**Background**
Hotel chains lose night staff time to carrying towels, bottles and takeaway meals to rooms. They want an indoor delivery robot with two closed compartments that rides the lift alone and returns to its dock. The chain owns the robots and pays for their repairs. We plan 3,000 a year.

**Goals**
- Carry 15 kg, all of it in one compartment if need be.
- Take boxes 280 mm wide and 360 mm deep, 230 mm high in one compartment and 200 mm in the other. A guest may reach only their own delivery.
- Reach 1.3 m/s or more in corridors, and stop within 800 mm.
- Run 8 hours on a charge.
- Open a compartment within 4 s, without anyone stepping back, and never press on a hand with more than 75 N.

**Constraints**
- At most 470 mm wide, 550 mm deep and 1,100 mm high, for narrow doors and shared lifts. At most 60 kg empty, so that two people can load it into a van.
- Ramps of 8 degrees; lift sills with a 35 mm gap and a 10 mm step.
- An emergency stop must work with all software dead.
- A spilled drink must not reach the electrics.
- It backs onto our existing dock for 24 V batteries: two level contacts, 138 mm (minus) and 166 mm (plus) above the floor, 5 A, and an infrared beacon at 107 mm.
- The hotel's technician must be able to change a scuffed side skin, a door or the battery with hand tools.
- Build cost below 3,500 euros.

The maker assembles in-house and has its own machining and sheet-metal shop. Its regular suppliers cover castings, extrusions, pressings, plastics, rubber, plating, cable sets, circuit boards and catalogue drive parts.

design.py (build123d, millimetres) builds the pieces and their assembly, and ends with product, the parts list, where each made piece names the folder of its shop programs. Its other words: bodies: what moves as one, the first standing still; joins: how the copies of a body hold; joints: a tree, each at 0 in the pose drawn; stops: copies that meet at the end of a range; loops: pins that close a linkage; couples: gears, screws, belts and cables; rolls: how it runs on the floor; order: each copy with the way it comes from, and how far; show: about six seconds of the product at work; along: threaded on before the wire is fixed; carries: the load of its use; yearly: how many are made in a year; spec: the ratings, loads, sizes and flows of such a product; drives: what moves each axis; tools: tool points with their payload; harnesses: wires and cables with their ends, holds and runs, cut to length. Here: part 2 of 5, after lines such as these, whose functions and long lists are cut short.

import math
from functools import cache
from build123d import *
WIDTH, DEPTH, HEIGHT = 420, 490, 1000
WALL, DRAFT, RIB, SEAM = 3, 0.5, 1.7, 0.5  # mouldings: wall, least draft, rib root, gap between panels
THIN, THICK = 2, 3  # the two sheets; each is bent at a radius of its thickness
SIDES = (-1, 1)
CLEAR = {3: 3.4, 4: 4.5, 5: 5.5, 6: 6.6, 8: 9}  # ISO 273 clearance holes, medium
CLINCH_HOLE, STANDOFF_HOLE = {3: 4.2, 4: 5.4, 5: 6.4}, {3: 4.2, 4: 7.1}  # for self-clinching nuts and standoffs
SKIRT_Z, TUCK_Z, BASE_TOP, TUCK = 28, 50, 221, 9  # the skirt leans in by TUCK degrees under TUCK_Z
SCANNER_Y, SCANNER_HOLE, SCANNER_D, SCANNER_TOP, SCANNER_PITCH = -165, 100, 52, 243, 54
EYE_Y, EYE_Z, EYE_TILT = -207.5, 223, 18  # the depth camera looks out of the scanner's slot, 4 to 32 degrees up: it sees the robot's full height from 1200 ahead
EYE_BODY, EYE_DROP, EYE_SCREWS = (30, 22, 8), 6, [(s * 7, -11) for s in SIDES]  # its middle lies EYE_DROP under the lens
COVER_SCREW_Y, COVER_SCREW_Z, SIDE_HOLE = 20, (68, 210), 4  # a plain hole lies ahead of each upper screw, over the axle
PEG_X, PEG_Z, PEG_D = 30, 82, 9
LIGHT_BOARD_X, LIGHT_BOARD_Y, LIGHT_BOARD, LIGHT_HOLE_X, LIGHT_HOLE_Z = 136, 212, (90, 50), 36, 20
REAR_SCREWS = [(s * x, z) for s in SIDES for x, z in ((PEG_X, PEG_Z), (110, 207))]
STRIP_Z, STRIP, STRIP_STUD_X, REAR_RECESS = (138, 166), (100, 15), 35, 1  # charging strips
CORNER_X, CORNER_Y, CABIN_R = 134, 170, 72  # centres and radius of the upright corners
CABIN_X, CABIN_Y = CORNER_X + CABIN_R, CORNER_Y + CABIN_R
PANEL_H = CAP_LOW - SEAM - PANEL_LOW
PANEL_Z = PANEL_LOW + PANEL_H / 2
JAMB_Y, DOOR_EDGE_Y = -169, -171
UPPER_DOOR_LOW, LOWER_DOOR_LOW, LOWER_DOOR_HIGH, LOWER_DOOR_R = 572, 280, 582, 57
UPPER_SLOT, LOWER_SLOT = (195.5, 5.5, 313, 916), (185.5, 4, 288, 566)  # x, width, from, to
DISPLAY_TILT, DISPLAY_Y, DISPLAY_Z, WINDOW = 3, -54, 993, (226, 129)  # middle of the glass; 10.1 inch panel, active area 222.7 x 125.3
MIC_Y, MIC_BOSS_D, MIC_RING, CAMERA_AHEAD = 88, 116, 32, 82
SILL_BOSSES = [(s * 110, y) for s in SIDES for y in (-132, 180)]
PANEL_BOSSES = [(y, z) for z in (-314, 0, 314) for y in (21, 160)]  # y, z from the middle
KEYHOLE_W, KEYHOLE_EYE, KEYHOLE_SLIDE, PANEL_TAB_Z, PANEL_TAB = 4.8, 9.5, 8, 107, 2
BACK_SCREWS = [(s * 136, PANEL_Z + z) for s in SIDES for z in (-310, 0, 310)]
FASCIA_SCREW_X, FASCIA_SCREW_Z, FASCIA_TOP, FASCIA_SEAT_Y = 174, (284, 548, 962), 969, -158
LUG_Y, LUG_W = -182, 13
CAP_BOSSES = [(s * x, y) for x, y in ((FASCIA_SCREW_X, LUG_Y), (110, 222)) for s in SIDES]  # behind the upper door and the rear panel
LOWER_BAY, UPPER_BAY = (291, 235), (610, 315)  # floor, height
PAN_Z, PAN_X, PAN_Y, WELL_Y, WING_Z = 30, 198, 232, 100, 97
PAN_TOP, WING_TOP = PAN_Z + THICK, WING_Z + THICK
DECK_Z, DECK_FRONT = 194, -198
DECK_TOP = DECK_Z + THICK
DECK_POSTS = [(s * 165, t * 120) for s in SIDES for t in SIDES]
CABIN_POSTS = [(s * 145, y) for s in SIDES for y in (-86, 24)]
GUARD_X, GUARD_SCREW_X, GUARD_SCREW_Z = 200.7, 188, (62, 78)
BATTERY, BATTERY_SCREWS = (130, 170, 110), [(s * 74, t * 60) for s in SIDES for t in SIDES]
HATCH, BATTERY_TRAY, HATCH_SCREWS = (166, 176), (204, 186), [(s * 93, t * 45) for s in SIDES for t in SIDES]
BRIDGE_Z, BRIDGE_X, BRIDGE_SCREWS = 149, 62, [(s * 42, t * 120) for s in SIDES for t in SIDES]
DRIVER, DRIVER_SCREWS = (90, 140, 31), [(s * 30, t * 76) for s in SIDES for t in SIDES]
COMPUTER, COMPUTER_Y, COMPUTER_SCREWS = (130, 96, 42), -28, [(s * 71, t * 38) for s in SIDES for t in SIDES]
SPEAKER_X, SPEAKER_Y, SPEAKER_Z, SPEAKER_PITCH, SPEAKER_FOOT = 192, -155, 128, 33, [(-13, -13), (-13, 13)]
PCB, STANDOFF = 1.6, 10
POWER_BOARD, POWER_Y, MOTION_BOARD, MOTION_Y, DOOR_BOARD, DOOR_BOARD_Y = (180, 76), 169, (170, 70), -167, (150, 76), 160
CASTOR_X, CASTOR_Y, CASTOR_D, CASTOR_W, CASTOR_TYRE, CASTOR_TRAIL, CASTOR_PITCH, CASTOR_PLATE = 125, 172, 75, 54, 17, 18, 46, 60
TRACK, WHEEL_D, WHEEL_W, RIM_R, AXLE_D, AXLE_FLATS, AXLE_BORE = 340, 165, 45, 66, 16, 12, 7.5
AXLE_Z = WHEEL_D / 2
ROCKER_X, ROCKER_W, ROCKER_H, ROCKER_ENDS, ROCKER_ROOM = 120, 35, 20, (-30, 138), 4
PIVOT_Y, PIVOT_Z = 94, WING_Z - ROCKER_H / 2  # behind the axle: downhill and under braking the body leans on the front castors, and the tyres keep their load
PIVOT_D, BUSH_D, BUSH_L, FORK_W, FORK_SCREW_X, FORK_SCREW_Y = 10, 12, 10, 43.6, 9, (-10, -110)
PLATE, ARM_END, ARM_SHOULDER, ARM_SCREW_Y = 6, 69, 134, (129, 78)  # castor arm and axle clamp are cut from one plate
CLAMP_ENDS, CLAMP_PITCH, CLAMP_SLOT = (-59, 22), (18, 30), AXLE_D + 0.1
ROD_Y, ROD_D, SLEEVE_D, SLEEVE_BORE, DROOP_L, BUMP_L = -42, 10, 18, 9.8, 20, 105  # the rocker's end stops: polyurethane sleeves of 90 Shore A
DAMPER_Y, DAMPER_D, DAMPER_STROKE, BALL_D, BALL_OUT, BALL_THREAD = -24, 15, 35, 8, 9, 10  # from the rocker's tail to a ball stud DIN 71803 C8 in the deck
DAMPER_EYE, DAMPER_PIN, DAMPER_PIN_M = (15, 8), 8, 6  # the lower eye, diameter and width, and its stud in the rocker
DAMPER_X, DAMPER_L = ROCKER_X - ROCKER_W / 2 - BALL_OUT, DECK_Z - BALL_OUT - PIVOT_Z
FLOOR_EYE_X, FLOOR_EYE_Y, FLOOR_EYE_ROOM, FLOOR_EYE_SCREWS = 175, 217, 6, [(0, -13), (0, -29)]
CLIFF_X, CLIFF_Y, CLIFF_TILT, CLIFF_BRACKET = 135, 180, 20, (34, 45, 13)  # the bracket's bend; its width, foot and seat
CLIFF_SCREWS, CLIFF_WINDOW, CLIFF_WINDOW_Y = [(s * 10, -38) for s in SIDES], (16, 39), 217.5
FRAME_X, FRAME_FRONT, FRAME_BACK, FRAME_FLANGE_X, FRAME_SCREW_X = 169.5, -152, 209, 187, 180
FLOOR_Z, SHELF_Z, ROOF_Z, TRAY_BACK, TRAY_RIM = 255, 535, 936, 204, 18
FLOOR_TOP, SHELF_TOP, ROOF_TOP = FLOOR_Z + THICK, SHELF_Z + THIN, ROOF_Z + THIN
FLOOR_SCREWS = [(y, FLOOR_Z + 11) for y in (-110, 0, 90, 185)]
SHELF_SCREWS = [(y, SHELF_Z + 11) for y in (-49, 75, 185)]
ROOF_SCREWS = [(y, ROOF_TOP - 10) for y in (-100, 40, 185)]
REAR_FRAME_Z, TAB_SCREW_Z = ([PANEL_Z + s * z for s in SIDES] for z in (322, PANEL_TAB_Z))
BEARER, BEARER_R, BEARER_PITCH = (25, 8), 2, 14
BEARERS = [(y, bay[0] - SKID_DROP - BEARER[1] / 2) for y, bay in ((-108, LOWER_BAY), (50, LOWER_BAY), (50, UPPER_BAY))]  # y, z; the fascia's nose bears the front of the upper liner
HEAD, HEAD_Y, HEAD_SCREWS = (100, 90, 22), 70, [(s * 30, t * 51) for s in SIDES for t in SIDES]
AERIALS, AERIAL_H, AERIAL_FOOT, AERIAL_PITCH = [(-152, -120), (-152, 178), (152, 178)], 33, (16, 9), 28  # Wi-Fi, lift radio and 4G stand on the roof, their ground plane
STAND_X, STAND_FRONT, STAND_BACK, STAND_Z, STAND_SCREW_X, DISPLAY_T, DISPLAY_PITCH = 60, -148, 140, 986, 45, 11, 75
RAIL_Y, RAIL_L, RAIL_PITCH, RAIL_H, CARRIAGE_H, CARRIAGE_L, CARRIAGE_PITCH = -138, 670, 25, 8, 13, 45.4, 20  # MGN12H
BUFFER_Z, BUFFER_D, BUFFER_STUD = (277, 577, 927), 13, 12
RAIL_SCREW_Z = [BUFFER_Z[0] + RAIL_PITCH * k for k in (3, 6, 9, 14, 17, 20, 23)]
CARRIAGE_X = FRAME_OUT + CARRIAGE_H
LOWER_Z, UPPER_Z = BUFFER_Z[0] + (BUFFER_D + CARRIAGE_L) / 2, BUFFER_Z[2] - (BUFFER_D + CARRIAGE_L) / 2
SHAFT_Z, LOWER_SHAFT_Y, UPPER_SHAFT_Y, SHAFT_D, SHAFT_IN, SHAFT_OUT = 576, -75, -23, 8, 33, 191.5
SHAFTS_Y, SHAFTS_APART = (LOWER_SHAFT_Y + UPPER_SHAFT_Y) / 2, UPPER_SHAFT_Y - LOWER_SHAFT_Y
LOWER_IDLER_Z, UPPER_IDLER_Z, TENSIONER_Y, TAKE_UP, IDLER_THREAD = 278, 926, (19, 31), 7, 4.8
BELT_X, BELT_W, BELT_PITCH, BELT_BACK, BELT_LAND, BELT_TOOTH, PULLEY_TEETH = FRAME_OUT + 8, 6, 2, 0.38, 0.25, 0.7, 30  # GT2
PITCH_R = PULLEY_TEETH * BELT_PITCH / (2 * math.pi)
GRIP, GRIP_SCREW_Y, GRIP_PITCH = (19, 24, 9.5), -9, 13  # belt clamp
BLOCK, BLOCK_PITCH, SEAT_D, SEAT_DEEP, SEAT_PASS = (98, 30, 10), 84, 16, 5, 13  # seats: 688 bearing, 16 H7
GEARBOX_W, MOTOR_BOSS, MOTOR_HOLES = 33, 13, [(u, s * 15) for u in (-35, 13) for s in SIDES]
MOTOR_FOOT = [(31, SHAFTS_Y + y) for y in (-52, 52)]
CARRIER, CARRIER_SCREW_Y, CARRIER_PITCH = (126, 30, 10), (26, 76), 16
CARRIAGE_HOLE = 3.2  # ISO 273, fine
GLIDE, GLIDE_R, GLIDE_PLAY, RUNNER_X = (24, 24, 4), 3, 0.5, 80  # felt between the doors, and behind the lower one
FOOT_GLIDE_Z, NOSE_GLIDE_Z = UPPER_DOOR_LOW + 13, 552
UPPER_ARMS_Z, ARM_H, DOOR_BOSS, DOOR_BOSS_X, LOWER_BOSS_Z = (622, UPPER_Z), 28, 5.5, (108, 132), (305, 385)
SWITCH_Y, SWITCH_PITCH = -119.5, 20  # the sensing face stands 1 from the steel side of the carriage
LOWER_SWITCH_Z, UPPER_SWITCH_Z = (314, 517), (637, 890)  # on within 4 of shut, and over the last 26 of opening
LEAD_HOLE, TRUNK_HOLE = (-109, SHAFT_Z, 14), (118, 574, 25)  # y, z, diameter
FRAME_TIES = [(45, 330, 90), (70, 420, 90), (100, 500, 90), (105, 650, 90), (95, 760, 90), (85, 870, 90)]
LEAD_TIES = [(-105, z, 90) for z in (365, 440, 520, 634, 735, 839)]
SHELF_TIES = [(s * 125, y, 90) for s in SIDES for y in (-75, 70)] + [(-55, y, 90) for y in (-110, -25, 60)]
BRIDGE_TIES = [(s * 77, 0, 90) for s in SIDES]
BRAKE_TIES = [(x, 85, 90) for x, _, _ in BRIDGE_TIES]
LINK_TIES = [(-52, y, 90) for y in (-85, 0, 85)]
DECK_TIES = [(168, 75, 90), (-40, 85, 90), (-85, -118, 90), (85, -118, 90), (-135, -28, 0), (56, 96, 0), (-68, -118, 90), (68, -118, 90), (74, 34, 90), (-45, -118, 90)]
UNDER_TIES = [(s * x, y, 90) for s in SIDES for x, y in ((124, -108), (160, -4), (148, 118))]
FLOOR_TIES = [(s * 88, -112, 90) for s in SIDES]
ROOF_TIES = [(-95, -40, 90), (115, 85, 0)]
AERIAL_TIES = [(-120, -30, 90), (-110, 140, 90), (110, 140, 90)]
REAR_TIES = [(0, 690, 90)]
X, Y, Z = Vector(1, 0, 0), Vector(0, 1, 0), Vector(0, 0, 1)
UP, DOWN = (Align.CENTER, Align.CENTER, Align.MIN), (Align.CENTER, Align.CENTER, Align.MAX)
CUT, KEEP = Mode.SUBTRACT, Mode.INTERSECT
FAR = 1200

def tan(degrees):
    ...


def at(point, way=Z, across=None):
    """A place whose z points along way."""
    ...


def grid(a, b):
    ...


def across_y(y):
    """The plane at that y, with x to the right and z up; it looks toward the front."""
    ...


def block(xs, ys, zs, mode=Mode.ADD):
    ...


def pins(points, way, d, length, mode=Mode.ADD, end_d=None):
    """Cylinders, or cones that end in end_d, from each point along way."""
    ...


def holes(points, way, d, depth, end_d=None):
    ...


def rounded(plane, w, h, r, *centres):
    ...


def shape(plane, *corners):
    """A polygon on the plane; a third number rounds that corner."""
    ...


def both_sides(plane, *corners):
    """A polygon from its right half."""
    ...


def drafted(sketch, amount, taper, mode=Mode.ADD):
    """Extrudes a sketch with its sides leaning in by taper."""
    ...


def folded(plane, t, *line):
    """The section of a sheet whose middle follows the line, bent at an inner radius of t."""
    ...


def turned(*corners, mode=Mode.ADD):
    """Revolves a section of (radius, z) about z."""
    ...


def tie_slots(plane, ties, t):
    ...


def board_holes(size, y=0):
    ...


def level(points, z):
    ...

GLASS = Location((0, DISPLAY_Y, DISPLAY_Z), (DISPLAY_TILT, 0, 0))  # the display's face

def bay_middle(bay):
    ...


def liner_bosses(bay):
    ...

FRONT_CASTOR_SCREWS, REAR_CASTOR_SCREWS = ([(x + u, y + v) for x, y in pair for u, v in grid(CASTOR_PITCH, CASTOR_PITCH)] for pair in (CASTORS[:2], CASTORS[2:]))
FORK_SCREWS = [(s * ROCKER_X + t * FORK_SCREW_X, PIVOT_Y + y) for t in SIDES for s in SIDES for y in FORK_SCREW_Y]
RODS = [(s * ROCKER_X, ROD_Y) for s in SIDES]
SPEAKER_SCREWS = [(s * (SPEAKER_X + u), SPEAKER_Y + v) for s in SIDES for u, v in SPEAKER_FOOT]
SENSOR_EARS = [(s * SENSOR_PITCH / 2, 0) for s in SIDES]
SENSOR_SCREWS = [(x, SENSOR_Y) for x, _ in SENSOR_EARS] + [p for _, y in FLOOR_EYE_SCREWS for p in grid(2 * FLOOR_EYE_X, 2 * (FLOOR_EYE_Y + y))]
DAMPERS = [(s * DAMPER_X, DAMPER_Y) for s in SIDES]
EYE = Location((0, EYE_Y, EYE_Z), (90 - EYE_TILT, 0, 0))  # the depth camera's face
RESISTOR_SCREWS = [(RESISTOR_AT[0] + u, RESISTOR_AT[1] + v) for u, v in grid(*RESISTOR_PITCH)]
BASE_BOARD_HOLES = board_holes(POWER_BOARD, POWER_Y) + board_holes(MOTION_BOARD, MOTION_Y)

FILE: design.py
@cache
def make_chassis_pan():
    """A well for battery and wheels between two raised wings: the front one stands on its castors, the rear one is notched for the rockers."""
    t = THICK / 2
    half = [(WELL_Y + t, PAN_Z + t), (WELL_Y + t, WING_Z + t), (PAN_Y - t, WING_Z + t), (PAN_Y - t, PEG_Z - 11)]
    with BuildPart() as pan:
        extrude(folded(Plane.YZ, THICK, *[(-y, z) for y, z in half[::-1]], *half), amount=PAN_X, both=True)
        with BuildSketch():
            RectangleRounded(2 * PAN_X, 2 * (PAN_Y - 7), 52)
            Rectangle(2 * PEG_X + 30, DEPTH)
        extrude(amount=BASE_TOP, mode=KEEP)
        extrude(rounded(Plane.XY.offset(PAN_Z), 2 * (PAN_X - 144), WHEEL_D + 5, 8, (-PAN_X, 0), (PAN_X, 0)), amount=THICK, mode=CUT)  # wheel notches
        neck, pad, step, tip = FORK_W / 2 + 6, CASTOR_PLATE / 2 + ROCKER_ROOM, ROCKER_ENDS[1] - ROCKER_ROOM, FLOOR_EYE_Y - FLOOR_EYE_ROOM
        notch = [(CASTOR_X - pad, 0), (CASTOR_X - pad, DEPTH), (WIDTH, DEPTH), (WIDTH, tip),
                 (CASTOR_X + pad, tip, 5), (CASTOR_X + pad, step, 5), (ROCKER_X + neck, step - 18, 5), (ROCKER_X + neck, 0)]
        corners = [(s * (FLOOR_EYE_X - FLOOR_EYE_ROOM + 15), -15 - tip) for s in SIDES]  # for the front floor sensors
        extrude(rounded(Plane.XY.offset(WING_Z), 30, 30, 4, *corners), amount=THICK, mode=CUT)
        for s in SIDES:
            extrude(shape(Plane.XY.offset(WING_TOP), *[(s * c[0], *c[1:]) for c in notch]), amount=-THICK - ROCKER_H - 2 * ROCKER_ROOM, mode=CUT)
        holes(level(FORK_SCREWS + RODS, PAN_Z), Z, CLEAR[5], THICK)
        extrude(rounded(Plane.XY.offset(PAN_Z), *HATCH, 12), amount=THICK, mode=CUT)
        holes(level(HATCH_SCREWS, PAN_Z), Z, CLINCH_HOLE[5], THICK)
        for points, d in ((FRONT_CASTOR_SCREWS, CLEAR[5]), (DECK_POSTS, CLEAR[6]), (BRIDGE_SCREWS + SPEAKER_SCREWS, CLINCH_HOLE[4]), (SENSOR_SCREWS, 3), (BASE_BOARD_HOLES, STANDOFF_HOLE[3])):
            holes(level(points, WING_Z), Z, d, THICK)
        for end in SIDES:
            holes([(s * GUARD_SCREW_X, end * WELL_Y, z) for s in SIDES for z in GUARD_SCREW_Z], Y * end, CLEAR[4], THICK)
            holes([(s * PEG_X, end * PAN_Y, PEG_Z) for s in SIDES], Y * -end, CLINCH_HOLE[4] if end > 0 else PEG_D, THICK)
    return pan.part


@cache
def make_battery_tray():
    """Shuts the hatch from below, so that the pack comes out with it."""
    with BuildPart() as plate:
        extrude(rounded(Plane.XY, *BATTERY_TRAY, 12), amount=-THIN)
        holes(level(HATCH_SCREWS, 0), -Z, CLEAR[5], THIN)
        holes(level(BATTERY_SCREWS, 0), -Z, CLINCH_HOLE[5], THIN)
    return plate.part


@cache
def make_wheel_guard():
    """Closes the well outside the wheel and carries the front cover; x = 0 is its inner face."""
    t, low, high = THIN / 2, GUARD_SCREW_Z[0] - 8, GUARD_SCREW_Z[1] + 8
    with BuildPart() as guard:
        extrude(folded(Plane.XY, THIN, (-20, t - WELL_Y), (t, t - WELL_Y), (t, WELL_Y - t), (-20, WELL_Y - t)), amount=BASE_TOP)
        extrude(both_sides(Plane.YZ, (WELL_Y + 1, low), (WELL_Y + 1, high), (75, high, 6), (COVER_SCREW_Y + 10, COVER_SCREW_Z[1] + 8, 6)), amount=30, both=True, mode=KEEP)
        holes([(0, s * COVER_SCREW_Y, z) for s in SIDES for z in COVER_SCREW_Z], X, STANDOFF_HOLE[4], THIN)
        holes([(GUARD_SCREW_X - GUARD_X, -WELL_Y, z) for z in GUARD_SCREW_Z], Y, CLINCH_HOLE[4], 2 * WELL_Y)
        holes([(0, 0, 125)], X, 60, THIN)
    return guard.part


@cache
def make_deck():
    t, ear_x, ear_z = THICK / 2, *REAR_SCREWS[-1]
    tab = (EYE * Pos(0, EYE_SCREWS[0][1] + 6, -EYE_BODY[2] - t)).position  # carries the depth camera
    with BuildPart() as deck:
        extrude(folded(Plane.YZ, THICK, (tab.Y, tab.Z), (tab.Y - (tab.Z - DECK_Z - t) * tan(EYE_TILT), DECK_Z + t), (PAN_Y - t, DECK_Z + t), (PAN_Y - t, ear_z + 8)), amount=PAN_X, both=True)
        with BuildSketch():
            with Locations((0, (DECK_FRONT + PAN_Y - 7) / 2)):
                RectangleRounded(2 * PAN_X, PAN_Y - 7 - DECK_FRONT, 52)
            with Locations((0, PAN_Y)):
                Rectangle(2 * ear_x + 24, 30)
            with Locations((0, DECK_FRONT)):
                Rectangle(EYE_BODY[0], 30)
        extrude(amount=BASE_TOP, mode=KEEP)
        under = Plane.XY.offset(DECK_Z)
        extrude(rounded(under, 280, 104, 20, (0, 158)), amount=THICK, mode=CUT)  # over the power board
        extrude(rounded(under, 100, 56, 14, (-100, -160), (100, -160)), amount=THICK, mode=CUT)  # over the motion board
        scanner = [(u, SCANNER_Y + v) for u, v in grid(SCANNER_PITCH, SCANNER_PITCH)]
        for points, d in ((DECK_POSTS, CLEAR[6]), (CABIN_POSTS, CLEAR[8]), (RODS + DAMPERS, CLEAR[5]), (scanner, 3), ([(u, COMPUTER_Y + v) for u, v in COMPUTER_SCREWS] + RESISTOR_SCREWS, CLINCH_HOLE[4])):
            holes(level(points, DECK_Z), Z, d, THICK)
        holes([(s * ear_x, PAN_Y, ear_z) for s in SIDES], -Y, CLINCH_HOLE[4], THICK)
        with Locations(*[EYE * Pos(*p, -EYE_BODY[2]) for p in EYE_SCREWS]):
            Cylinder(1.5, THICK, align=DOWN, mode=CUT)
        tie_slots(under, DECK_TIES + UNDER_TIES, THICK)
    return deck.part


@cache
def make_battery_bridge():
    """Stands over the battery and carries the wheel driver."""
    t = THIN / 2
    half = [(WELL_Y + 6, BRIDGE_Z + t), (WELL_Y + 6, WING_TOP + t), (BRIDGE_SCREWS[-1][1] + 8, WING_TOP + t)]
    with BuildPart() as bridge:
        extrude(folded(Plane.YZ, THIN, *[(-y, z) for y, z in half[::-1]], *half), amount=BRIDGE_X, both=True)
        extrude(rounded(Plane.XY.offset(BRIDGE_Z), 2 * BRIDGE_TIES[-1][0] + 20, 16, 4, (0, 0), (0, BRAKE_TIES[0][1])), amount=THIN)  # tabs for the motor leads
        tie_slots(Plane.XY.offset(BRIDGE_Z), BRIDGE_TIES + BRAKE_TIES + LINK_TIES, THIN)
        holes(level(BRIDGE_SCREWS, WING_TOP), Z, CLEAR[4], THIN)
        holes(level(DRIVER_SCREWS, BRIDGE_Z), Z, CLINCH_HOLE[4], THIN)
    return bridge.part


@cache
def make_speaker_bracket():
    t, z = THIN / 2, SPEAKER_Z - WING_TOP
    with BuildPart() as bracket:
        extrude(folded(Plane.XZ, THIN, (-20, t), (-t, t), (-t, z + 22)), amount=22, both=True)
        fillet(bracket.edges().filter_by(Axis.X).group_by(Axis.Z)[-1], 4)
        holes([(0, 0, z)], -X, 37, THIN)
        holes([(0, u, z + v) for u, v in grid(SPEAKER_PITCH, SPEAKER_PITCH)], -X, CLINCH_HOLE[3], THIN)
        holes(level(SPEAKER_FOOT, 0), Z, CLEAR[4], THIN)
    return bracket.part


TAP_DRILL = {3: 2.5, 4: 3.3, 5: 4.2, 6: 5, 8: 6.8}
POSTS = {"deck": (20, DECK_Z - WING_TOP, 6), "cabin": (28, FLOOR_Z - DECK_TOP, 8), "rod": (ROD_D, DECK_Z - PAN_TOP, 5)}  # diameter, length, thread
EDGE = 0.5  # chamfer of turned and milled pieces


def blind_depths(m):
    """Depth of the thread, and of the tap drill's full diameter."""
    return 2.5 * m, 3 * m + 1


def blind_threads(points, way, m):
    thread, drilled = blind_depths(m)
    holes(points, way, m, thread)
    holes(points, way, TAP_DRILL[m], drilled)


def post(d, length, m):
    with BuildPart() as bar:
        Cylinder(d / 2, length, align=UP)
        chamfer(bar.edges().filter_by(GeomType.CIRCLE), EDGE)
        blind_threads([(0, 0, 0)], Z, m)
        blind_threads([(0, 0, length)], -Z, m)
    return bar.part


@cache
def make_deck_post():
    return post(*POSTS["deck"])


@cache
def make_cabin_post():
    return post(*POSTS["cabin"])


@cache
def make_guide_rod():
    return post(*POSTS["rod"])


# ---------------------------------------------------------------- rockers
ARM_SCREWS = [(s * CLAMP_PITCH[0] / 2, y - PIVOT_Y) for s in SIDES for y in ARM_SCREW_Y]  # from the pivot
CLAMP_SCREWS = [(u, v - PIVOT_Y) for u, v in grid(*CLAMP_PITCH)]
AXLE_SEAT = AXLE_Z + AXLE_FLATS / 2 - PIVOT_Z  # the axle stands 0.5 out of its slot


@cache
def make_rocker():
    """A bar about its pivot: the hub motor's axle lies in a slot ahead of it, the castor arm on its rear end."""
    with BuildPart() as rocker:
        block((-ROCKER_W / 2, ROCKER_W / 2), [y - PIVOT_Y for y in ROCKER_ENDS], (-ROCKER_H / 2, ROCKER_H / 2))
        with Locations((0, -PIVOT_Y, AXLE_SEAT)):
            Box(ROCKER_W, CLAMP_SLOT, AXLE_FLATS, align=DOWN, mode=CUT)
        chamfer(rocker.edges().filter_by(Axis.X).group_by(Axis.Z)[0].sort_by(Axis.Y)[1:3], EDGE)
        holes([(-ROCKER_W, 0, 0)], X, BUSH_D, 2 * ROCKER_W)
        chamfer(rocker.edges().filter_by(GeomType.CIRCLE), EDGE)
        holes(level(CLAMP_SCREWS, ROCKER_H / 2), -Z, CLEAR[5], ROCKER_H)
        blind_threads(level(ARM_SCREWS, ROCKER_H / 2), -Z, 5)
        holes([(-ROCKER_W / 2, DAMPER_Y - PIVOT_Y, 0)], X, TAP_DRILL[DAMPER_PIN_M], ROCKER_W)
        for s in SIDES:  # the damper's stud goes in from the inner side
            holes([(s * ROCKER_W / 2, DAMPER_Y - PIVOT_Y, 0)], X * -s, DAMPER_PIN_M, blind_depths(DAMPER_PIN_M)[0])
    return rocker.part


@cache
def make_castor_arm():
    """The right one, from the pivot and about its mid-plane; turned over, it is the left one."""
    x, y, pad, neck, shoulder = CASTOR_X - ROCKER_X, CASTOR_Y - PIVOT_Y, CASTOR_PLATE / 2, ROCKER_W / 2, ARM_SHOULDER - PIVOT_Y
    outline = [c for s in SIDES for c in ((x + s * pad, y + pad, 5), (x + s * pad, shoulder, 10), (s * neck, shoulder - 22, 10), (s * neck, ARM_END - PIVOT_Y, 4))[::s]]
    with BuildPart() as arm:
        extrude(shape(Plane.XY, *outline), amount=PLATE / 2, both=True)
        with Locations(*ARM_SCREWS, *[(x + u, y + v) for u, v in grid(CASTOR_PITCH, CASTOR_PITCH)]):
            Hole(CLEAR[5] / 2)
    return arm.part


@cache
def make_right_cheek():
    """One side of a rocker's fork, about the pivot: an angle that stiffens the well's floor, with an ear for the pin."""
    x, floor, (toe, heel) = (FORK_W - THICK) / 2, PAN_TOP - PIVOT_Z, (y - s * 10 for s, y in zip(SIDES, FORK_SCREW_Y))
    rim, eye = floor + 19, 12
    with BuildPart() as cheek:
        extrude(folded(Plane.XZ, THICK, (1, floor + THICK / 2), (x, floor + THICK / 2), (x, eye)), amount=-heel, both=True)
        extrude(shape(Plane.YZ, (toe, floor - 1), (heel, floor - 1), (heel, rim, 4), (-75, rim, 10), (-eye, eye, 8), (eye, eye, 8), (eye, -8, 6), (toe, -22, 6)), amount=FORK_W, mode=KEEP)
        holes([(0, 0, 0)], X, PIVOT_D, FORK_W)
        holes([(FORK_SCREW_X, y, floor) for y in FORK_SCREW_Y], Z, CLINCH_HOLE[5], THICK)
    return cheek.part


@cache
def make_left_cheek():
    return mirror(make_right_cheek(), Plane.YZ)


PIN_D, PIN_HEAD, PIN_GROOVE, PIN_L = PIVOT_D - 0.05, (14, 3), (8, FORK_W + 0.3, 1.1), FORK_W + 4.4  # groove for DIN 6799 8: diameter, place, width


@cache
def make_pivot_pin():
    r, (head, high), (root, z, w) = PIN_D / 2, PIN_HEAD, PIN_GROOVE
    with BuildPart() as pin:
        turned((0, -high), (head / 2 - EDGE, -high), (head / 2, EDGE - high), (head / 2, 0), (r, 0), (r, z), (root / 2, z), (root / 2, z + w), (r, z + w), (r, PIN_L - 1), (r - 1, PIN_L), (0, PIN_L))
    return pin.part


@cache
def make_axle_clamp():
    """Squeezes the axle's flats into the rocker's slot; its tail runs between the two stops on the guide rod."""
    with BuildPart() as clamp:
        with BuildSketch():
            with Locations((0, sum(CLAMP_ENDS) / 2)):
                RectangleRounded(ROCKER_W, CLAMP_ENDS[1] - CLAMP_ENDS[0], 4)
            with GridLocations(*CLAMP_PITCH, 2, 2):
                Circle(2.5, mode=CUT)
            with Locations((0, ROD_Y - 1)):
                SlotOverall(ROD_D + 8, ROD_D + 2, rotation=90, mode=CUT)
        extrude(amount=-PLATE)
    return clamp.part


def tube(d, bore, length):
    with BuildPart() as ring:
        with BuildSketch():
            Circle(d / 2)
            Circle(bore / 2, mode=CUT)
        extrude(amount=length)
    return ring.part


@cache
def make_droop_stop():
    return tube(SLEEVE_D, SLEEVE_BORE, DROOP_L)


@cache
def make_bump_stop():
    return tube(SLEEVE_D, SLEEVE_BORE, BUMP_L)


@cache
def make_charging_strip():
    with BuildPart() as strip:
        with BuildSketch():
            SlotOverall(*STRIP)
            with GridLocations(2 * STRIP_STUD_X, 0, 2, 1):
                Circle(2, mode=CUT)
        extrude(amount=THIN)
    return strip.part


# ---------------------------------------------------------------- cabin frame
BEARER_SCREWS = [(y + s * BEARER_PITCH / 2, z) for y, z in BEARERS for s in SIDES]
CLIFF_BRACKETS = [at((s * CLIFF_X, -CLIFF_Y, FLOOR_Z - THIN / 2), Z, -X) for s in SIDES]
CLIFF_SEAT = Rot(-CLIFF_TILT, 0, 0) * Pos(0, CLIFF_BRACKET[2] - 4.5, THIN / 2)  # where a sensor stands on its bracket
PANEL_SCREWS = [(y, PANEL_Z + z) for y, z in PANEL_BOSSES]
BLOCK_SCREWS = [(SHAFTS_Y + s * BLOCK_PITCH / 2, SHAFT_Z) for s in SIDES]
IDLERS = [(LOWER_SHAFT_Y, LOWER_IDLER_Z), (UPPER_SHAFT_Y, UPPER_IDLER_Z)]
TENSIONER_SCREWS = [(y + u, z) for y, z in IDLERS for u in TENSIONER_Y]
SWITCH_Z = {-1: LOWER_SWITCH_Z, 1: UPPER_SWITCH_Z}  # the lower door's switches are on the left, the upper door's on the right
STAND_TABS = [(s * STAND_SCREW_X, STAND_FRONT) for s in SIDES]
STAND_SCREWS = [(s * STAND_SCREW_X, STAND_BACK + 13) for s in SIDES]
AERIAL_SCREWS = [(x, y + s * AERIAL_PITCH / 2) for x, y in AERIALS for s in SIDES]
DOOR_BOARD_HOLES = board_holes(DOOR_BOARD, DOOR_BOARD_Y)


def switch_screws(side):
    return [(SWITCH_Y, z + s * SWITCH_PITCH / 2) for z in SWITCH_Z[side] for s in SIDES]


def side_frame(side):
    t, inside = THIN / 2, Plane.YZ.offset(FRAME_X)
    with BuildPart() as frame:
        extrude(folded(Plane.XY.offset(FLOOR_TOP), THIN, (FRAME_X + t, FRAME_FRONT), (FRAME_X + t, FRAME_BACK - t), (FRAME_FLANGE_X, FRAME_BACK - t)), amount=ROOF_TOP - FLOOR_TOP)
        plain = FLOOR_SCREWS + SHELF_SCREWS + ROOF_SCREWS + BEARER_SCREWS + BLOCK_SCREWS
        small = [(RAIL_Y, z) for z in (*RAIL_SCREW_Z, *BUFFER_Z)] + switch_screws(side)
        for points, d in ((plain, CLEAR[4]), (small, CLINCH_HOLE[3]), (TENSIONER_SCREWS, CLINCH_HOLE[4]), ([(y, SHAFT_Z) for y, _ in IDLERS], SEAT_PASS), ([LEAD_HOLE[:2]], LEAD_HOLE[2]), ([TRUNK_HOLE[:2]], TRUNK_HOLE[2])):
            holes([(FRAME_X, y, z) for y, z in points], X, d, THIN)
        holes([(FRAME_SCREW_X, FRAME_BACK, z) for z in REAR_FRAME_Z + TAB_SCREW_Z], -Y, CLINCH_HOLE[4], THIN)
        extrude(rounded(inside, 8.4, 8.4 + TAKE_UP, 5, *IDLERS), amount=THIN, mode=CUT)  # guides the idler's nut
        extrude(rounded(inside, KEYHOLE_SLIDE + KEYHOLE_W + 2, KEYHOLE_W, KEYHOLE_W, *[(y + KEYHOLE_SLIDE / 2, z) for y, z in PANEL_SCREWS]), amount=THIN, mode=CUT)
        holes([(FRAME_X, y + KEYHOLE_SLIDE, z) for y, z in PANEL_SCREWS], X, KEYHOLE_EYE, THIN)
        extrude(rounded(inside, 110, 130, 20, (-25, 420), (-25, 785)), amount=THIN, mode=CUT)
        extrude(rounded(inside, 50, 170, 20, (155, 435), (155, 740)), amount=THIN, mode=CUT)
        tie_slots(inside, FRAME_TIES + LEAD_TIES, THIN)
    return frame.part


@cache
def make_right_frame():
    return side_frame(1)


@cache
def make_left_frame():
    return mirror(side_frame(-1), Plane.YZ)


def tray(z, t, rim_z, screws, ear_z):
    """A plate between the side frames, with a rim on each side and a front wall whose ears take the fascia."""
    x, mid, front, ear = FRAME_X - t / 2, z + t / 2, FASCIA_SEAT_Y + t / 2, 7
    extrude(folded(across_y(FASCIA_SEAT_Y + 3 * t + 1), t, (-x, rim_z), (-x, mid), (x, mid), (x, rim_z)), amount=FASCIA_SEAT_Y + 3 * t + 1 - TRAY_BACK)
    extrude(folded(Plane.YZ, t, (front, z + TRAY_RIM), (front, mid), (0, mid)), amount=FRAME_X - 3 * t - 1, both=True)
    for s in SIDES:
        outline = [(FRAME_X - 25, z + 2 * t + 2), (FASCIA_SCREW_X + ear, z + 2 * t + 2, 2), (FASCIA_SCREW_X + ear, ear_z + ear, 3), (FASCIA_SCREW_X - 12, ear_z + ear), (FRAME_X - 25, z + TRAY_RIM)]
        extrude(shape(across_y(FASCIA_SEAT_Y), *[(s * c[0], *c[1:]) for c in outline]), amount=-t)
        holes([(s * FASCIA_SCREW_X, FASCIA_SEAT_Y, ear_z)], Y, CLINCH_HOLE[4], t)
        holes([(s * FRAME_X, y, h) for y, h in screws], X * -s, CLINCH_HOLE[4], t)


@cache
def make_cabin_floor():
    with BuildPart() as floor:
        tray(FLOOR_Z, THICK, FLOOR_Z + TRAY_RIM, FLOOR_SCREWS, FASCIA_SCREW_Z[0])
        holes(level(CABIN_POSTS, FLOOR_Z), Z, CLEAR[8], THICK)
        holes(level(SILL_BOSSES, FLOOR_Z), Z, 3.9, THICK)
        extrude(rounded(Plane.XY.offset(FLOOR_Z), 200, 100, 20, (0, -35), (0, 105)), amount=THICK, mode=CUT)  # warm air rises here
        holes([(bracket * Pos(*p, THIN / 2)).position for bracket in CLIFF_BRACKETS for p in CLIFF_SCREWS], Z, 3, THICK)
        tie_slots(Plane.XY.offset(FLOOR_Z), FLOOR_TIES, THICK)
    return floor.part


@cache
def make_cliff_bracket():
    """Hangs under the cabin floor and aims a sensor through the sill, over the base's edge; its origin is the bend."""
    width, foot, seat = CLIFF_BRACKET
    tip = Vector(seat, 0).rotate(Axis.Z, -CLIFF_TILT)
    with BuildPart() as bracket:
        extrude(folded(Plane.YZ, THIN, (-foot, 0), (0, 0), (tip.X, tip.Y)), amount=width / 2, both=True)
        holes(level(CLIFF_SCREWS, THIN / 2), -Z, CLEAR[3], THIN)
        with Locations(*[CLIFF_SEAT * Pos(*p) for p in SENSOR_EARS]):
            Cylinder(1.5, THIN, align=DOWN, mode=CUT)
    return bracket.part


@cache
def make_drive_shelf():
    with BuildPart() as shelf:
        tray(SHELF_Z, THIN, SHELF_Z + TRAY_RIM, SHELF_SCREWS, FASCIA_SCREW_Z[1])
        holes(level(MOTOR_FOOT, SHELF_Z), Z, CLINCH_HOLE[4], THIN)
        holes(level(DOOR_BOARD_HOLES, SHELF_Z), Z, STANDOFF_HOLE[3], THIN)
        tie_slots(Plane.XY.offset(SHELF_Z), SHELF_TIES, THIN)
    return shelf.part


@cache
def make_roof():
    under = Plane.XY.offset(ROOF_Z)
    with BuildPart() as roof:
        tray(ROOF_Z, THIN, ROOF_TOP - TRAY_RIM + 1, ROOF_SCREWS, FASCIA_SCREW_Z[2])
        extrude(rounded(Plane.YZ, 26, 24, 3, (UPPER_SHAFT_Y + sum(TENSIONER_Y) / 2, UPPER_IDLER_Z - 7)), amount=FRAME_X, both=True, mode=CUT)  # clears the tensioners' nuts
        extrude(rounded(Plane.YZ, 10, 24, 3, (RAIL_Y, UPPER_IDLER_Z - 7)), amount=FRAME_X, both=True, mode=CUT)  # and the buffers' nuts
        extrude(rounded(under, 30, 40, 4, *[(x, y - 12) for x, y in CAP_BOSSES[2:]]), amount=THIN)
        holes(level(CAP_BOSSES[2:], ROOF_Z), Z, CLEAR[4], THIN)
        holes(level(STAND_SCREWS + AERIAL_SCREWS + [(u, HEAD_Y + v) for u, v in HEAD_SCREWS], ROOF_Z), Z, CLINCH_HOLE[4], THIN)
        extrude(rounded(under, 10.4, THIN + 0.4, 0, *STAND_TABS), amount=THIN, mode=CUT)
        tie_slots(under, ROOF_TIES + AERIAL_TIES, THIN)
    return roof.part


LINER_SCREWS = [(x, bay_middle(bay) + z) for bay in (LOWER_BAY, UPPER_BAY) for x, z in liner_bosses(bay)]
REAR_FRAME_SCREWS, TAB_SCREWS = ([(s * FRAME_SCREW_X, z) for s in SIDES for z in rows] for rows in (REAR_FRAME_Z, TAB_SCREW_Z))


@cache
def make_rear_frame():
    plane = across_y(FRAME_BACK + THIN)
    with BuildPart() as frame:
        extrude(rounded(plane, 2 * FRAME_FLANGE_X, PANEL_H - 8, 5, (0, PANEL_Z)), amount=THIN)
        for low, high in ((294, 512), (536, 670), (710, 910)):
            extrude(rounded(plane, 240, high - low, 25, (0, (low + high) / 2)), amount=THIN, mode=CUT)
        for points, d in ((LINER_SCREWS, 3.9), (REAR_FRAME_SCREWS + TAB_SCREWS, CLEAR[4]), (BACK_SCREWS, CLINCH_HOLE[4])):
            holes([(x, FRAME_BACK, z) for x, z in points], Y, d, THIN)
        tie_slots(plane, REAR_TIES, THIN)
    return frame.part


@cache
def make_cap_lug():
    """Hangs on the fascia's top screw and takes a front screw of the cap."""
    y, z = JAMB_Y - THIN / 2, ROOF_Z + THIN / 2
    with BuildPart() as lug:
        extrude(folded(Plane.YZ, THIN, (y, FASCIA_TOP), (y, z), (LUG_Y - 8, z)), amount=LUG_W / 2, both=True)
        holes([(0, JAMB_Y, FASCIA_SCREW_Z[2])], -Y, CLEAR[4], THIN)
        holes([(0, LUG_Y, ROOF_Z)], Z, CLEAR[4], THIN)
    return lug.part


@cache
def make_liner_bearer():
    """Its round edges lead the liner in."""
    with BuildPart() as bearer:
        extrude(rounded(Plane.YZ, *BEARER, BEARER_R), amount=FRAME_X, both=True)
        for s in SIDES:
            blind_threads([(s * FRAME_X, t * BEARER_PITCH / 2, 0) for t in SIDES], X * -s, 4)
    return bearer.part


STAND_FACE = GLASS * Pos(0, 0, -DISPLAY_T)  # where the display lies on its stand
DISPLAY_SCREWS = grid(DISPLAY_PITCH, DISPLAY_PITCH)  # VESA 75
CAMERA_SCREWS = [(s * 12, -CAMERA_AHEAD) for s in SIDES]
MIC_SCREWS = [(s * 20, MIC_Y) for s in SIDES]

@cache
def make_display_stand():
    t = THIN / 2
    middle = (STAND_FACE * Pos(0, 0, -t)).position
    knee = middle.Y + (STAND_Z - t - middle.Z) / tan(DISPLAY_TILT)
    line = [(STAND_FRONT, ROOF_TOP), (STAND_FRONT, middle.Z + (STAND_FRONT - middle.Y) * tan(DISPLAY_TILT)), (knee, STAND_Z - t), (STAND_BACK, STAND_Z - t), (STAND_BACK, ROOF_TOP + t), (STAND_BACK + 20, ROOF_TOP + t)]
    with BuildPart() as stand:
        extrude(folded(Plane.YZ, THIN, *line), amount=STAND_X, both=True)
        extrude(rounded(Plane.XY.offset(ROOF_TOP), 10, THIN, 0, *STAND_TABS), amount=-THIN - 1)
        for points, d in ((DISPLAY_SCREWS, CLEAR[4]), (CAMERA_SCREWS, CLEAR[3])):
            with Locations(*[STAND_FACE * Pos(*p) for p in points]):
                Cylinder(d / 2, THIN, align=DOWN, mode=CUT)
        holes(level(MIC_SCREWS, STAND_Z), -Z, CLEAR[3], THIN)
        holes(level(STAND_SCREWS, ROOF_TOP), Z, CLEAR[4], THIN)
    return stand.part


# ---------------------------------------------------------------- door drives
MOTORS = [at((GEARBOX_W / 2, LOWER_SHAFT_Y, SHAFT_Z), X, Y), at((GEARBOX_W / 2, UPPER_SHAFT_Y, SHAFT_Z), X, -Y)]
MOTOR_SCREWS = [(motor * Pos(*p)).position for motor in MOTORS for p in MOTOR_HOLES]


@cache
def make_motor_bracket():
    t, x = THIN / 2, GEARBOX_W / 2
    with BuildPart() as bracket:
        extrude(folded(across_y(SHAFTS_Y), THIN, (x + t, SHAFT_Z + 22), (x + t, SHELF_TOP + t), (MOTOR_FOOT[0][0] + 8, SHELF_TOP + t)), amount=69, both=True)
        fillet(bracket.edges().filter_by(Axis.X).group_by(Axis.Z)[-1], 4)
        holes([motor.position for motor in MOTORS], X, MOTOR_BOSS + 0.2, THIN)  # pilots for the gearboxes
        holes(MOTOR_SCREWS, X, CLEAR[4], THIN)
        holes(level(MOTOR_FOOT, SHELF_TOP), Z, CLEAR[4], THIN)
    return bracket.part


@cache
def make_bearing_block():
    """z = 0 lies on the side frame, which shuts the bearings in."""
    with BuildPart() as body:
        Box(*BLOCK, align=DOWN)
        with GridLocations(SHAFTS_APART, 0, 2, 1):
            CounterBoreHole(SEAT_PASS / 2, SEAT_D / 2, SEAT_DEEP)
        chamfer(body.edges().filter_by(GeomType.CIRCLE).group_by(Axis.Z)[-1], EDGE)
        with GridLocations(BLOCK_PITCH, 0, 2, 1):
            Hole(2)
    return body.part


SHAFT_L, SHAFT_FLAT = SHAFT_OUT - SHAFT_IN, (7, 12)  # across the flat, its length


@cache
def make_half_shaft():
    with BuildPart() as shaft:
        Cylinder(SHAFT_D / 2, SHAFT_L, align=UP)
        chamfer(shaft.edges().filter_by(GeomType.CIRCLE), EDGE)
        for z in (0, SHAFT_L):
            block((SHAFT_FLAT[0] - SHAFT_D / 2, SHAFT_D), (-SHAFT_D, SHAFT_D), (z - SHAFT_FLAT[1], z + SHAFT_FLAT[1]), CUT)
    return shaft.part


@cache
def make_tensioner():
    """Carries an idler at its origin, and slides on two slots."""
    with BuildPart() as plate:
        with BuildSketch():
            with Locations((TENSIONER_Y[1] / 2 - 1, 0)):
                RectangleRounded(TENSIONER_Y[1] + 16, 22, 4)
            Circle(CLINCH_HOLE[4] / 2, mode=CUT)
            with Locations(*[(y, 0) for y in TENSIONER_Y]):
                SlotCenterToCenter(TAKE_UP, CLEAR[4], rotation=90, mode=CUT)
        extrude(amount=THICK)
    return plate.part


GRIP_SCREWS = [(GRIP_SCREW_Y, s * GRIP_PITCH / 2) for s in SIDES]


@cache
def make_belt_clamp():
    """Its back lies on z = 0; the belt is pushed edgewise between its two jaws, its pitch line at x = 0."""
    w, h, deep = GRIP
    with BuildPart() as clamp:
        drafted(rounded(Plane.XY, w, h, 2, (4.5 - w / 2, 0)), amount=-2, taper=1)
        for x in (-BELT_BACK - 1.25, BELT_LAND + BELT_TOOTH + 1.25):
            drafted(rounded(Plane.XY.offset(-1), 2.5, h - 1, 0, (x, 0)), amount=1 - deep, taper=0.6)
        with Locations((BELT_LAND + BELT_TOOTH, 0, -deep)), GridLocations(0, BELT_PITCH, 1, h // BELT_PITCH - 1):
            Box(2 * BELT_TOOTH - 0.2, 0.8, deep - 1, align=UP)  # teeth
        pins(level(GRIP_SCREWS, -deep), Z, 6, deep - 1, end_d=6.3)
        holes(level(GRIP_SCREWS, -deep), Z, 2.5, deep, end_d=2.3)
    return clamp.part


def grip_holes(shaft_y):
    return [(shaft_y - PITCH_R + y, z) for y, z in GRIP_SCREWS]


CARRIER_SINK = (6.5, 5)  # counterbores: diameter, depth
CARRIER_HOLES = grid(CARRIAGE_PITCH, CARRIAGE_PITCH) + [(y - RAIL_Y, z) for y, z in grip_holes(UPPER_SHAFT_Y)]
CARRIER_TAPS = [(y, s * CARRIER_PITCH / 2) for y in CARRIER_SCREW_Y for s in SIDES]


@cache
def make_carrier():
    """Joins an upper carriage, at its origin, to its belt clamp and door bracket."""
    length, h, t = CARRIER
    with BuildPart() as carrier:
        block((-h / 2, length - h / 2), (-h / 2, h / 2), (0, t))
        with Locations(*level(CARRIER_HOLES, t)):
            CounterBoreHole(CARRIAGE_HOLE / 2, CARRIER_SINK[0] / 2, CARRIER_SINK[1])
        with Locations(*CARRIER_TAPS):
            Hole(2)
    return carrier.part


def door_seat(r):
    """Where a bracket lies on the bosses of the door of that corner radius."""
    return -CORNER_Y - r + WALL + DOOR_BOSS


def bracket_section(x, back, r, inset):
    """Comes forward through the slot at x, and follows the door's corner in two bends of 45 degrees, inset from its face."""
    y, slant = door_seat(r) + THIN / 2, CORNER_X + CORNER_Y + (r - inset) * math.sqrt(2)
    return folded(Plane.XY, THIN, (x, back), (x, x - slant), (slant + y, y), (DOOR_BOSS_X[0] - 8, y))


UPPER_BRACKET_Z = sum(UPPER_ARMS_Z) / 2


@cache
def make_upper_bracket():
    """The right one, about its mid-height: a spine inside the wall, and two arms; the upper has the lug for the carrier, the lower a foot for a glide."""
    z, back, spine = UPPER_Z - UPPER_BRACKET_Z, RAIL_Y + CARRIER_SCREW_Y[1] + 8, (FRAME_FRONT - 2, RAIL_Y + CARRIER_SCREW_Y[0])
    reach = UPPER_BRACKET_Z - FOOT_GLIDE_Z + GLIDE[1] / 2
    with BuildPart() as bracket:
        extrude(bracket_section(UPPER_SLOT[0], back, CABIN_R, 10.5), amount=reach, both=True)
        block((0, FAR), (-FAR, FAR), (z + ARM_H / 2, FAR), CUT)
        extrude(rounded(Plane.YZ, 200, 2 * z - ARM_H, 6, (spine[0] - 100, 0), (spine[1] + 100, 0), (spine[1] + 100, -z)), amount=WIDTH, mode=CUT)
        extrude(rounded(Plane.XZ, 200, 200, 6, (DOOR_BOSS_X[1] + 102, -z - ARM_H / 2 - 100)), amount=DEPTH, mode=CUT)
        corners = bracket.edges().filter_by(Axis.Y)
        fillet({*corners.group_by(Axis.X)[0], *corners.group_by(Axis.Z)[0]}, GLIDE_R)
        holes([(CABIN_X, RAIL_Y + y, z + v) for y, v in CARRIER_TAPS], -X, CLEAR[4], 20)
        holes([(x, door_seat(CABIN_R), s * z) for s in SIDES for x in DOOR_BOSS_X], Y, CLEAR[3], THIN)
    return bracket.part


@cache
def make_left_upper_bracket():
    return mirror(make_upper_bracket(), Plane.YZ)


@cache
def make_door_glide():
    with BuildPart() as glide:
        with BuildSketch():
            RectangleRounded(GLIDE[0], GLIDE[1], GLIDE_R)
        extrude(amount=GLIDE[2])
    return glide.part


@cache
def make_right_lower_bracket():
    back, low, high, top = grip_holes(LOWER_SHAFT_Y)[0][0] + 6, LOWER_Z - 15, LOWER_Z + 15, LOWER_BOSS_Z[1] + 10
    with BuildPart() as bracket:
        extrude(bracket_section(LOWER_SLOT[0], back, LOWER_DOOR_R, 13), amount=top)
        extrude(shape(Plane.YZ, (0, low), (0, high), (DOOR_EDGE_Y - 2, high, 2), (DOOR_EDGE_Y - 2, top, 4), (-DEPTH, top), (-DEPTH, low)), amount=WIDTH, mode=KEEP)
        fixing = [(RAIL_Y + u, v) for u, v in grid(CARRIAGE_PITCH, CARRIAGE_PITCH)] + grip_holes(LOWER_SHAFT_Y)
        holes([(CARRIAGE_X, y, LOWER_Z + v) for y, v in fixing], X, CARRIAGE_HOLE, THIN)
        holes([(x, door_seat(LOWER_DOOR_R), z) for z in LOWER_BOSS_Z for x in DOOR_BOSS_X], Y, CLEAR[3], THIN)
    return bracket.part


@cache
def make_left_lower_bracket():
    return mirror(make_right_lower_bracket(), Plane.YZ)


# ---------------------------------------------------------------- circuit boards, bare
LIGHT_BOARD_HOLES = [(s * LIGHT_HOLE_X, 0) for s in SIDES] + [(0, s * LIGHT_HOLE_Z) for s in SIDES]
BOARD_R, BOARD_HOLE, LIGHT_HOLE = 3, 3.2, 3.7
DRIVE_FUSE, FUSE_PEG = (54, -21), 2.4
LINK, TRUNK, LIGHTS = "+24V GND +5V COIL ENABLE MAIN BUS LIGHT BEACON DOCKED CANH CANL", "+24V DOOR_24V CANH GND GND CANL", "+24V LIGHT"
SOCKETS = {  # plug, x, y, angle, nets from pin 1 on
    "Power board": {
        "J1": ("XT60", 72, -28, 90, "GND BAT"),
        "J2": ("XT60 female", -24, -28, 90, "GND DRIVE_24V"),
        "J3": ("JST XH 12", -57.5, -28, 0, LINK),
        "J4": ("Mini-Fit 2x5", -17, 28, 0, f"CHARGE GND FUSED +24V {LIGHTS} {LIGHTS} PUSH"),
        "J5": ("JST XH 2", -2, 9, 90, "BRAKE GND"),
        "J6": ("JST PH 3", 0, 30, 0, "+5V GND BEACON"),
        "J7": ("Micro-Fit 2x2", -39, -14, 0, "+12V GND CANH CANL"),
        "J8": ("Micro-Fit 2x3", 74, 13, 0, TRUNK),
        "J9": ("JST XH 2", 7, 9, 90, "BRAKE GND"),
    },
    "Motion board": {
        "J1": ("JST XH 12", -52, 26, 0, LINK),
        "J2": ("JST PH 5", 12, 28, 0, "CANH CANL GND +24V COIL"),
        "J3": ("Micro-Fit 2x6", 42, -24, 0, f"+24V COIL STOP GND {LIGHTS} {LIGHTS} ECHO PING +5V GND"),
        "J4": ("JST PH 3", -76, 10, 90, "+5V GND CLIFF_L"),
        "J5": ("JST PH 3", 76, 10, 90, "+5V GND CLIFF_R"),
        "J6": ("JST PH 6", -78, -8, 90, "+5V GND FLOOR_LF +5V GND FLOOR_LR"),
        "J7": ("JST PH 6", 78, -8, 90, "+5V GND FLOOR_RF +5V GND FLOOR_RR"),
    },
    "Door board": {
        "J1": ("Micro-Fit 2x3", 62, -14, 90, TRUNK),
        "J2": ("JST PH 6", -46, -30, 0, "LOWER_M1 LOWER_M2 +3V3 GND LOWER_A LOWER_B"),
        "J3": ("JST PH 6", 0, -30, 0, "UPPER_M1 UPPER_M2 +3V3 GND UPPER_A UPPER_B"),
        "J4": ("JST XH 6", -67, -8, 90, "+24V GND LOWER_SHUT +24V GND LOWER_OPEN"),
        "J5": ("JST XH 6", 42, -30, 0, "+24V GND UPPER_SHUT +24V GND UPPER_OPEN"),
        "J6": ("JST PH 2", 12, 31, 0, "+24V LOWER_LAMP"),
        "J7": ("JST PH 2", 30, 31, 0, "+24V UPPER_LAMP"),
        "J8": ("JST XH 2", 66, 10, 90, "+12V GND"),
    },
    "Light board": {"J1": ("JST PH 2", -16, 0, 0, LIGHTS)},
}


def bare_board(size, points, d):
    with BuildPart() as board:
        with BuildSketch():
            RectangleRounded(*size, BOARD_R)
            with Locations(*points):
                Circle(d / 2, mode=CUT)
        extrude(amount=PCB)
    return board.part


@cache
def make_power_board():
    with BuildPart() as board:
        add(bare_board(POWER_BOARD, board_holes(POWER_BOARD), BOARD_HOLE))
        holes(level([DRIVE_FUSE], 0), Z, FUSE_PEG, PCB)
    return board.part


@cache
def make_motion_board():
    return bare_board(MOTION_BOARD, board_holes(MOTION_BOARD), BOARD_HOLE)


@cache
def make_door_board():
    return bare_board(DOOR_BOARD, board_holes(DOOR_BOARD), BOARD_HOLE)


@cache
def make_light_board():
    return bare_board(LIGHT_BOARD, LIGHT_BOARD_HOLES, LIGHT_HOLE)


# ---------------------------------------------------------------- hub motor, bought: z is its axle, pointing outward
HUB_SIDE, HUB_STACK, HUB_GAP_R, HUB_BEARING_Z, AXLE_END = WHEEL_W / 2, 22, 57.5, 7.5, TRACK / 2 - ROCKER_X + ROCKER_W / 2


@cache
def make_hub_stator():
    """Hollow axle, spider, 27 teeth and the encoder board."""
    with BuildPart() as stator:
        turned((0, -AXLE_END), (AXLE_D / 2 - 1, -AXLE_END), (AXLE_D / 2, 1 - AXLE_END), (AXLE_D / 2, ROCKER_W - AXLE_END), (8.5, ROCKER_W - AXLE_END), (8.5, -HUB_BEARING_Z), (11, -HUB_BEARING_Z), (11, -6), (30, -6), (30, -4.4), (11, -4.4), (11, -2),
               (35, -2), (35, -HUB_STACK / 2), (40, -HUB_STACK / 2), (40, HUB_STACK / 2), (35, HUB_STACK / 2), (35, 2), (11, 2), (11, HUB_BEARING_Z), (8.5, HUB_BEARING_Z), (8.5, HUB_BEARING_Z + 10), (0, HUB_BEARING_Z + 10))
        with BuildSketch():
            with PolarLocations(47.5, 27):
                Rectangle(17, 4.6)
            with PolarLocations(HUB_GAP_R - 1.3, 27):
                Rectangle(2, 11)
        extrude(amount=HUB_STACK / 2, both=True)
        for s in SIDES:
            block((-AXLE_D, AXLE_D), (s * AXLE_FLATS / 2, s * AXLE_D), (-AXLE_END, ROCKER_W - AXLE_END), CUT)
        holes([(0, 0, -AXLE_END)], Z, AXLE_BORE, 2)
    return stator.part


@cache
def make_hub_winding():
    with BuildPart() as coil:
        with BuildSketch(Plane.YZ.offset(42)):
            RectangleRounded(9.2, HUB_STACK + 7, 3.5)
            Rectangle(4.6, HUB_STACK, mode=CUT)
        extrude(amount=13)
    with BuildPart() as winding:
        with PolarLocations(0, 27):
            add(coil.part)
        turned((42.5, HUB_STACK / 2 + 2), (45, HUB_STACK / 2 + 2), (45, HUB_STACK / 2 + 4.5), (42.5, HUB_STACK / 2 + 4.5))  # phase links
    return winding.part


@cache
def make_hub_brake():
    """Magnet and armature; without current, its springs press the lining on the rotor's end wall."""
    seat = HUB_BEARING_Z + 10
    with BuildPart() as brake:
        turned((23, 2), (35, 2), (35, HUB_STACK / 2 + 1), (41, HUB_STACK / 2 + 1), (41, seat - 0.2), (23, seat - 0.2))
    return brake.part


@cache
def make_hub_rotor():
    """Closed shell with 30 magnets."""
    seat = HUB_BEARING_Z + 10
    with BuildPart() as rotor:
        turned((0, HUB_SIDE + 1.5), (22, HUB_SIDE + 1.5), (25, HUB_SIDE - 1), (58, HUB_SIDE - 1), (60, HUB_SIDE), (RIM_R, HUB_SIDE), (RIM_R, 4 - HUB_SIDE), (61, 4 - HUB_SIDE), (61, seat), (22, seat), (22, HUB_BEARING_Z), (17.5, HUB_BEARING_Z),
               (17.5, seat), (15, seat), (15, seat + 2), (0, seat + 2))
        with PolarLocations(HUB_GAP_R + 2.5, 30):
            Box(4, 10.5, HUB_STACK)
    return rotor.part


@cache
def make_hub_cover():
    seat = HUB_BEARING_Z + 10
    with BuildPart() as cover:
        turned((8.7, -HUB_SIDE), (RIM_R, -HUB_SIDE), (RIM_R, 4 - HUB_SIDE), (22, 4 - HUB_SIDE), (22, -HUB_BEARING_Z), (17.5, -HUB_BEARING_Z), (17.5, -seat), (15, -seat), (15, -seat - 2), (8.7, -seat - 2))
        with Locations((0, 0, -HUB_SIDE)), PolarLocations(RIM_R - 3, 6):
            Cylinder(2.5, 1.5, align=DOWN)  # screw heads
    return cover.part


@cache
def make_tyre():
    with BuildPart() as tyre:
        grooves = [(r, z + v) for z in (-7, 7) for r, v in ((AXLE_Z, -1.2), (AXLE_Z - 2, -1), (AXLE_Z - 2, 1), (AXLE_Z, 1.2))]
        turned((RIM_R, -HUB_SIDE), (AXLE_Z, -HUB_SIDE, 8), *grooves, (AXLE_Z, HUB_SIDE, 8), (RIM_R, HUB_SIDE))
    return tyre.part


@cache
def make_ring(d, bore, width):
    """A ring of a ball bearing, or a washer."""
    return tube(d, bore, width)


# ---------------------------------------------------------------- damper, bought: it hangs from a ball at its origin, and the rocker lies toward +x
DAMPER_TUBE, DAMPER_ROD, DAMPER_BORE, PISTON_H, SOCKET_D = (-12, -64), 6, 12, 6, 13
PISTON_Z = DAMPER_TUBE[0] - 6 - DAMPER_STROKE / 2


@cache
def make_damper():
    (top, low), r, bore, rod, room = DAMPER_TUBE, DAMPER_D / 2, DAMPER_BORE / 2 + 0.05, DAMPER_ROD / 2 + 0.05, (DAMPER_STROKE + PISTON_H) / 2
    with BuildPart() as damper:
        turned((0, 2.5), (SOCKET_D / 2, 2.5, 1), (SOCKET_D / 2, top), (r, top), (r, low, 1), (rod, low), (rod, PISTON_Z - room), (bore, PISTON_Z - room), (bore, PISTON_Z + room), (0, PISTON_Z + room))
        Sphere(BALL_D / 2 + 0.03, mode=CUT)
    return damper.part


@cache
def make_damper_rod():
    r, piston, eye = DAMPER_ROD / 2, DAMPER_BORE / 2, [(DAMPER_EYE[1] / 2, 0, -DAMPER_L)]
    with BuildPart() as rod:
        turned((0, PISTON_Z + PISTON_H / 2), (piston, PISTON_Z + PISTON_H / 2), (piston, PISTON_Z - PISTON_H / 2), (r, PISTON_Z - PISTON_H / 2), (r, 16 - DAMPER_L), (r + 1, 16 - DAMPER_L), (r + 1, 5 - DAMPER_L), (0, 5 - DAMPER_L))
        pins(eye, -X, *DAMPER_EYE)
        holes(eye, -X, DAMPER_PIN, DAMPER_EYE[1])
    return rod.part


@cache
def make_eye_stud():
    """Turns in the damper's eye, which its riveted head keeps on it."""
    r, thread, head = DAMPER_PIN / 2 - 0.05, DAMPER_PIN_M / 2, 6
    collar, end = (BALL_OUT + s * (DAMPER_EYE[1] / 2 + 0.3) for s in SIDES)
    with BuildPart() as stud:
        with BuildSketch():
            RegularPolygon(5, 6, major_radius=False)
        extrude(amount=collar)
        turned((0, -BALL_THREAD), (thread - 0.5, -BALL_THREAD), (thread, 0.5 - BALL_THREAD), (thread, 0), (r, 0), (r, end), (head, end), (head, end + 1.5, 0.8), (0, end + 1.5))
    return stud.part
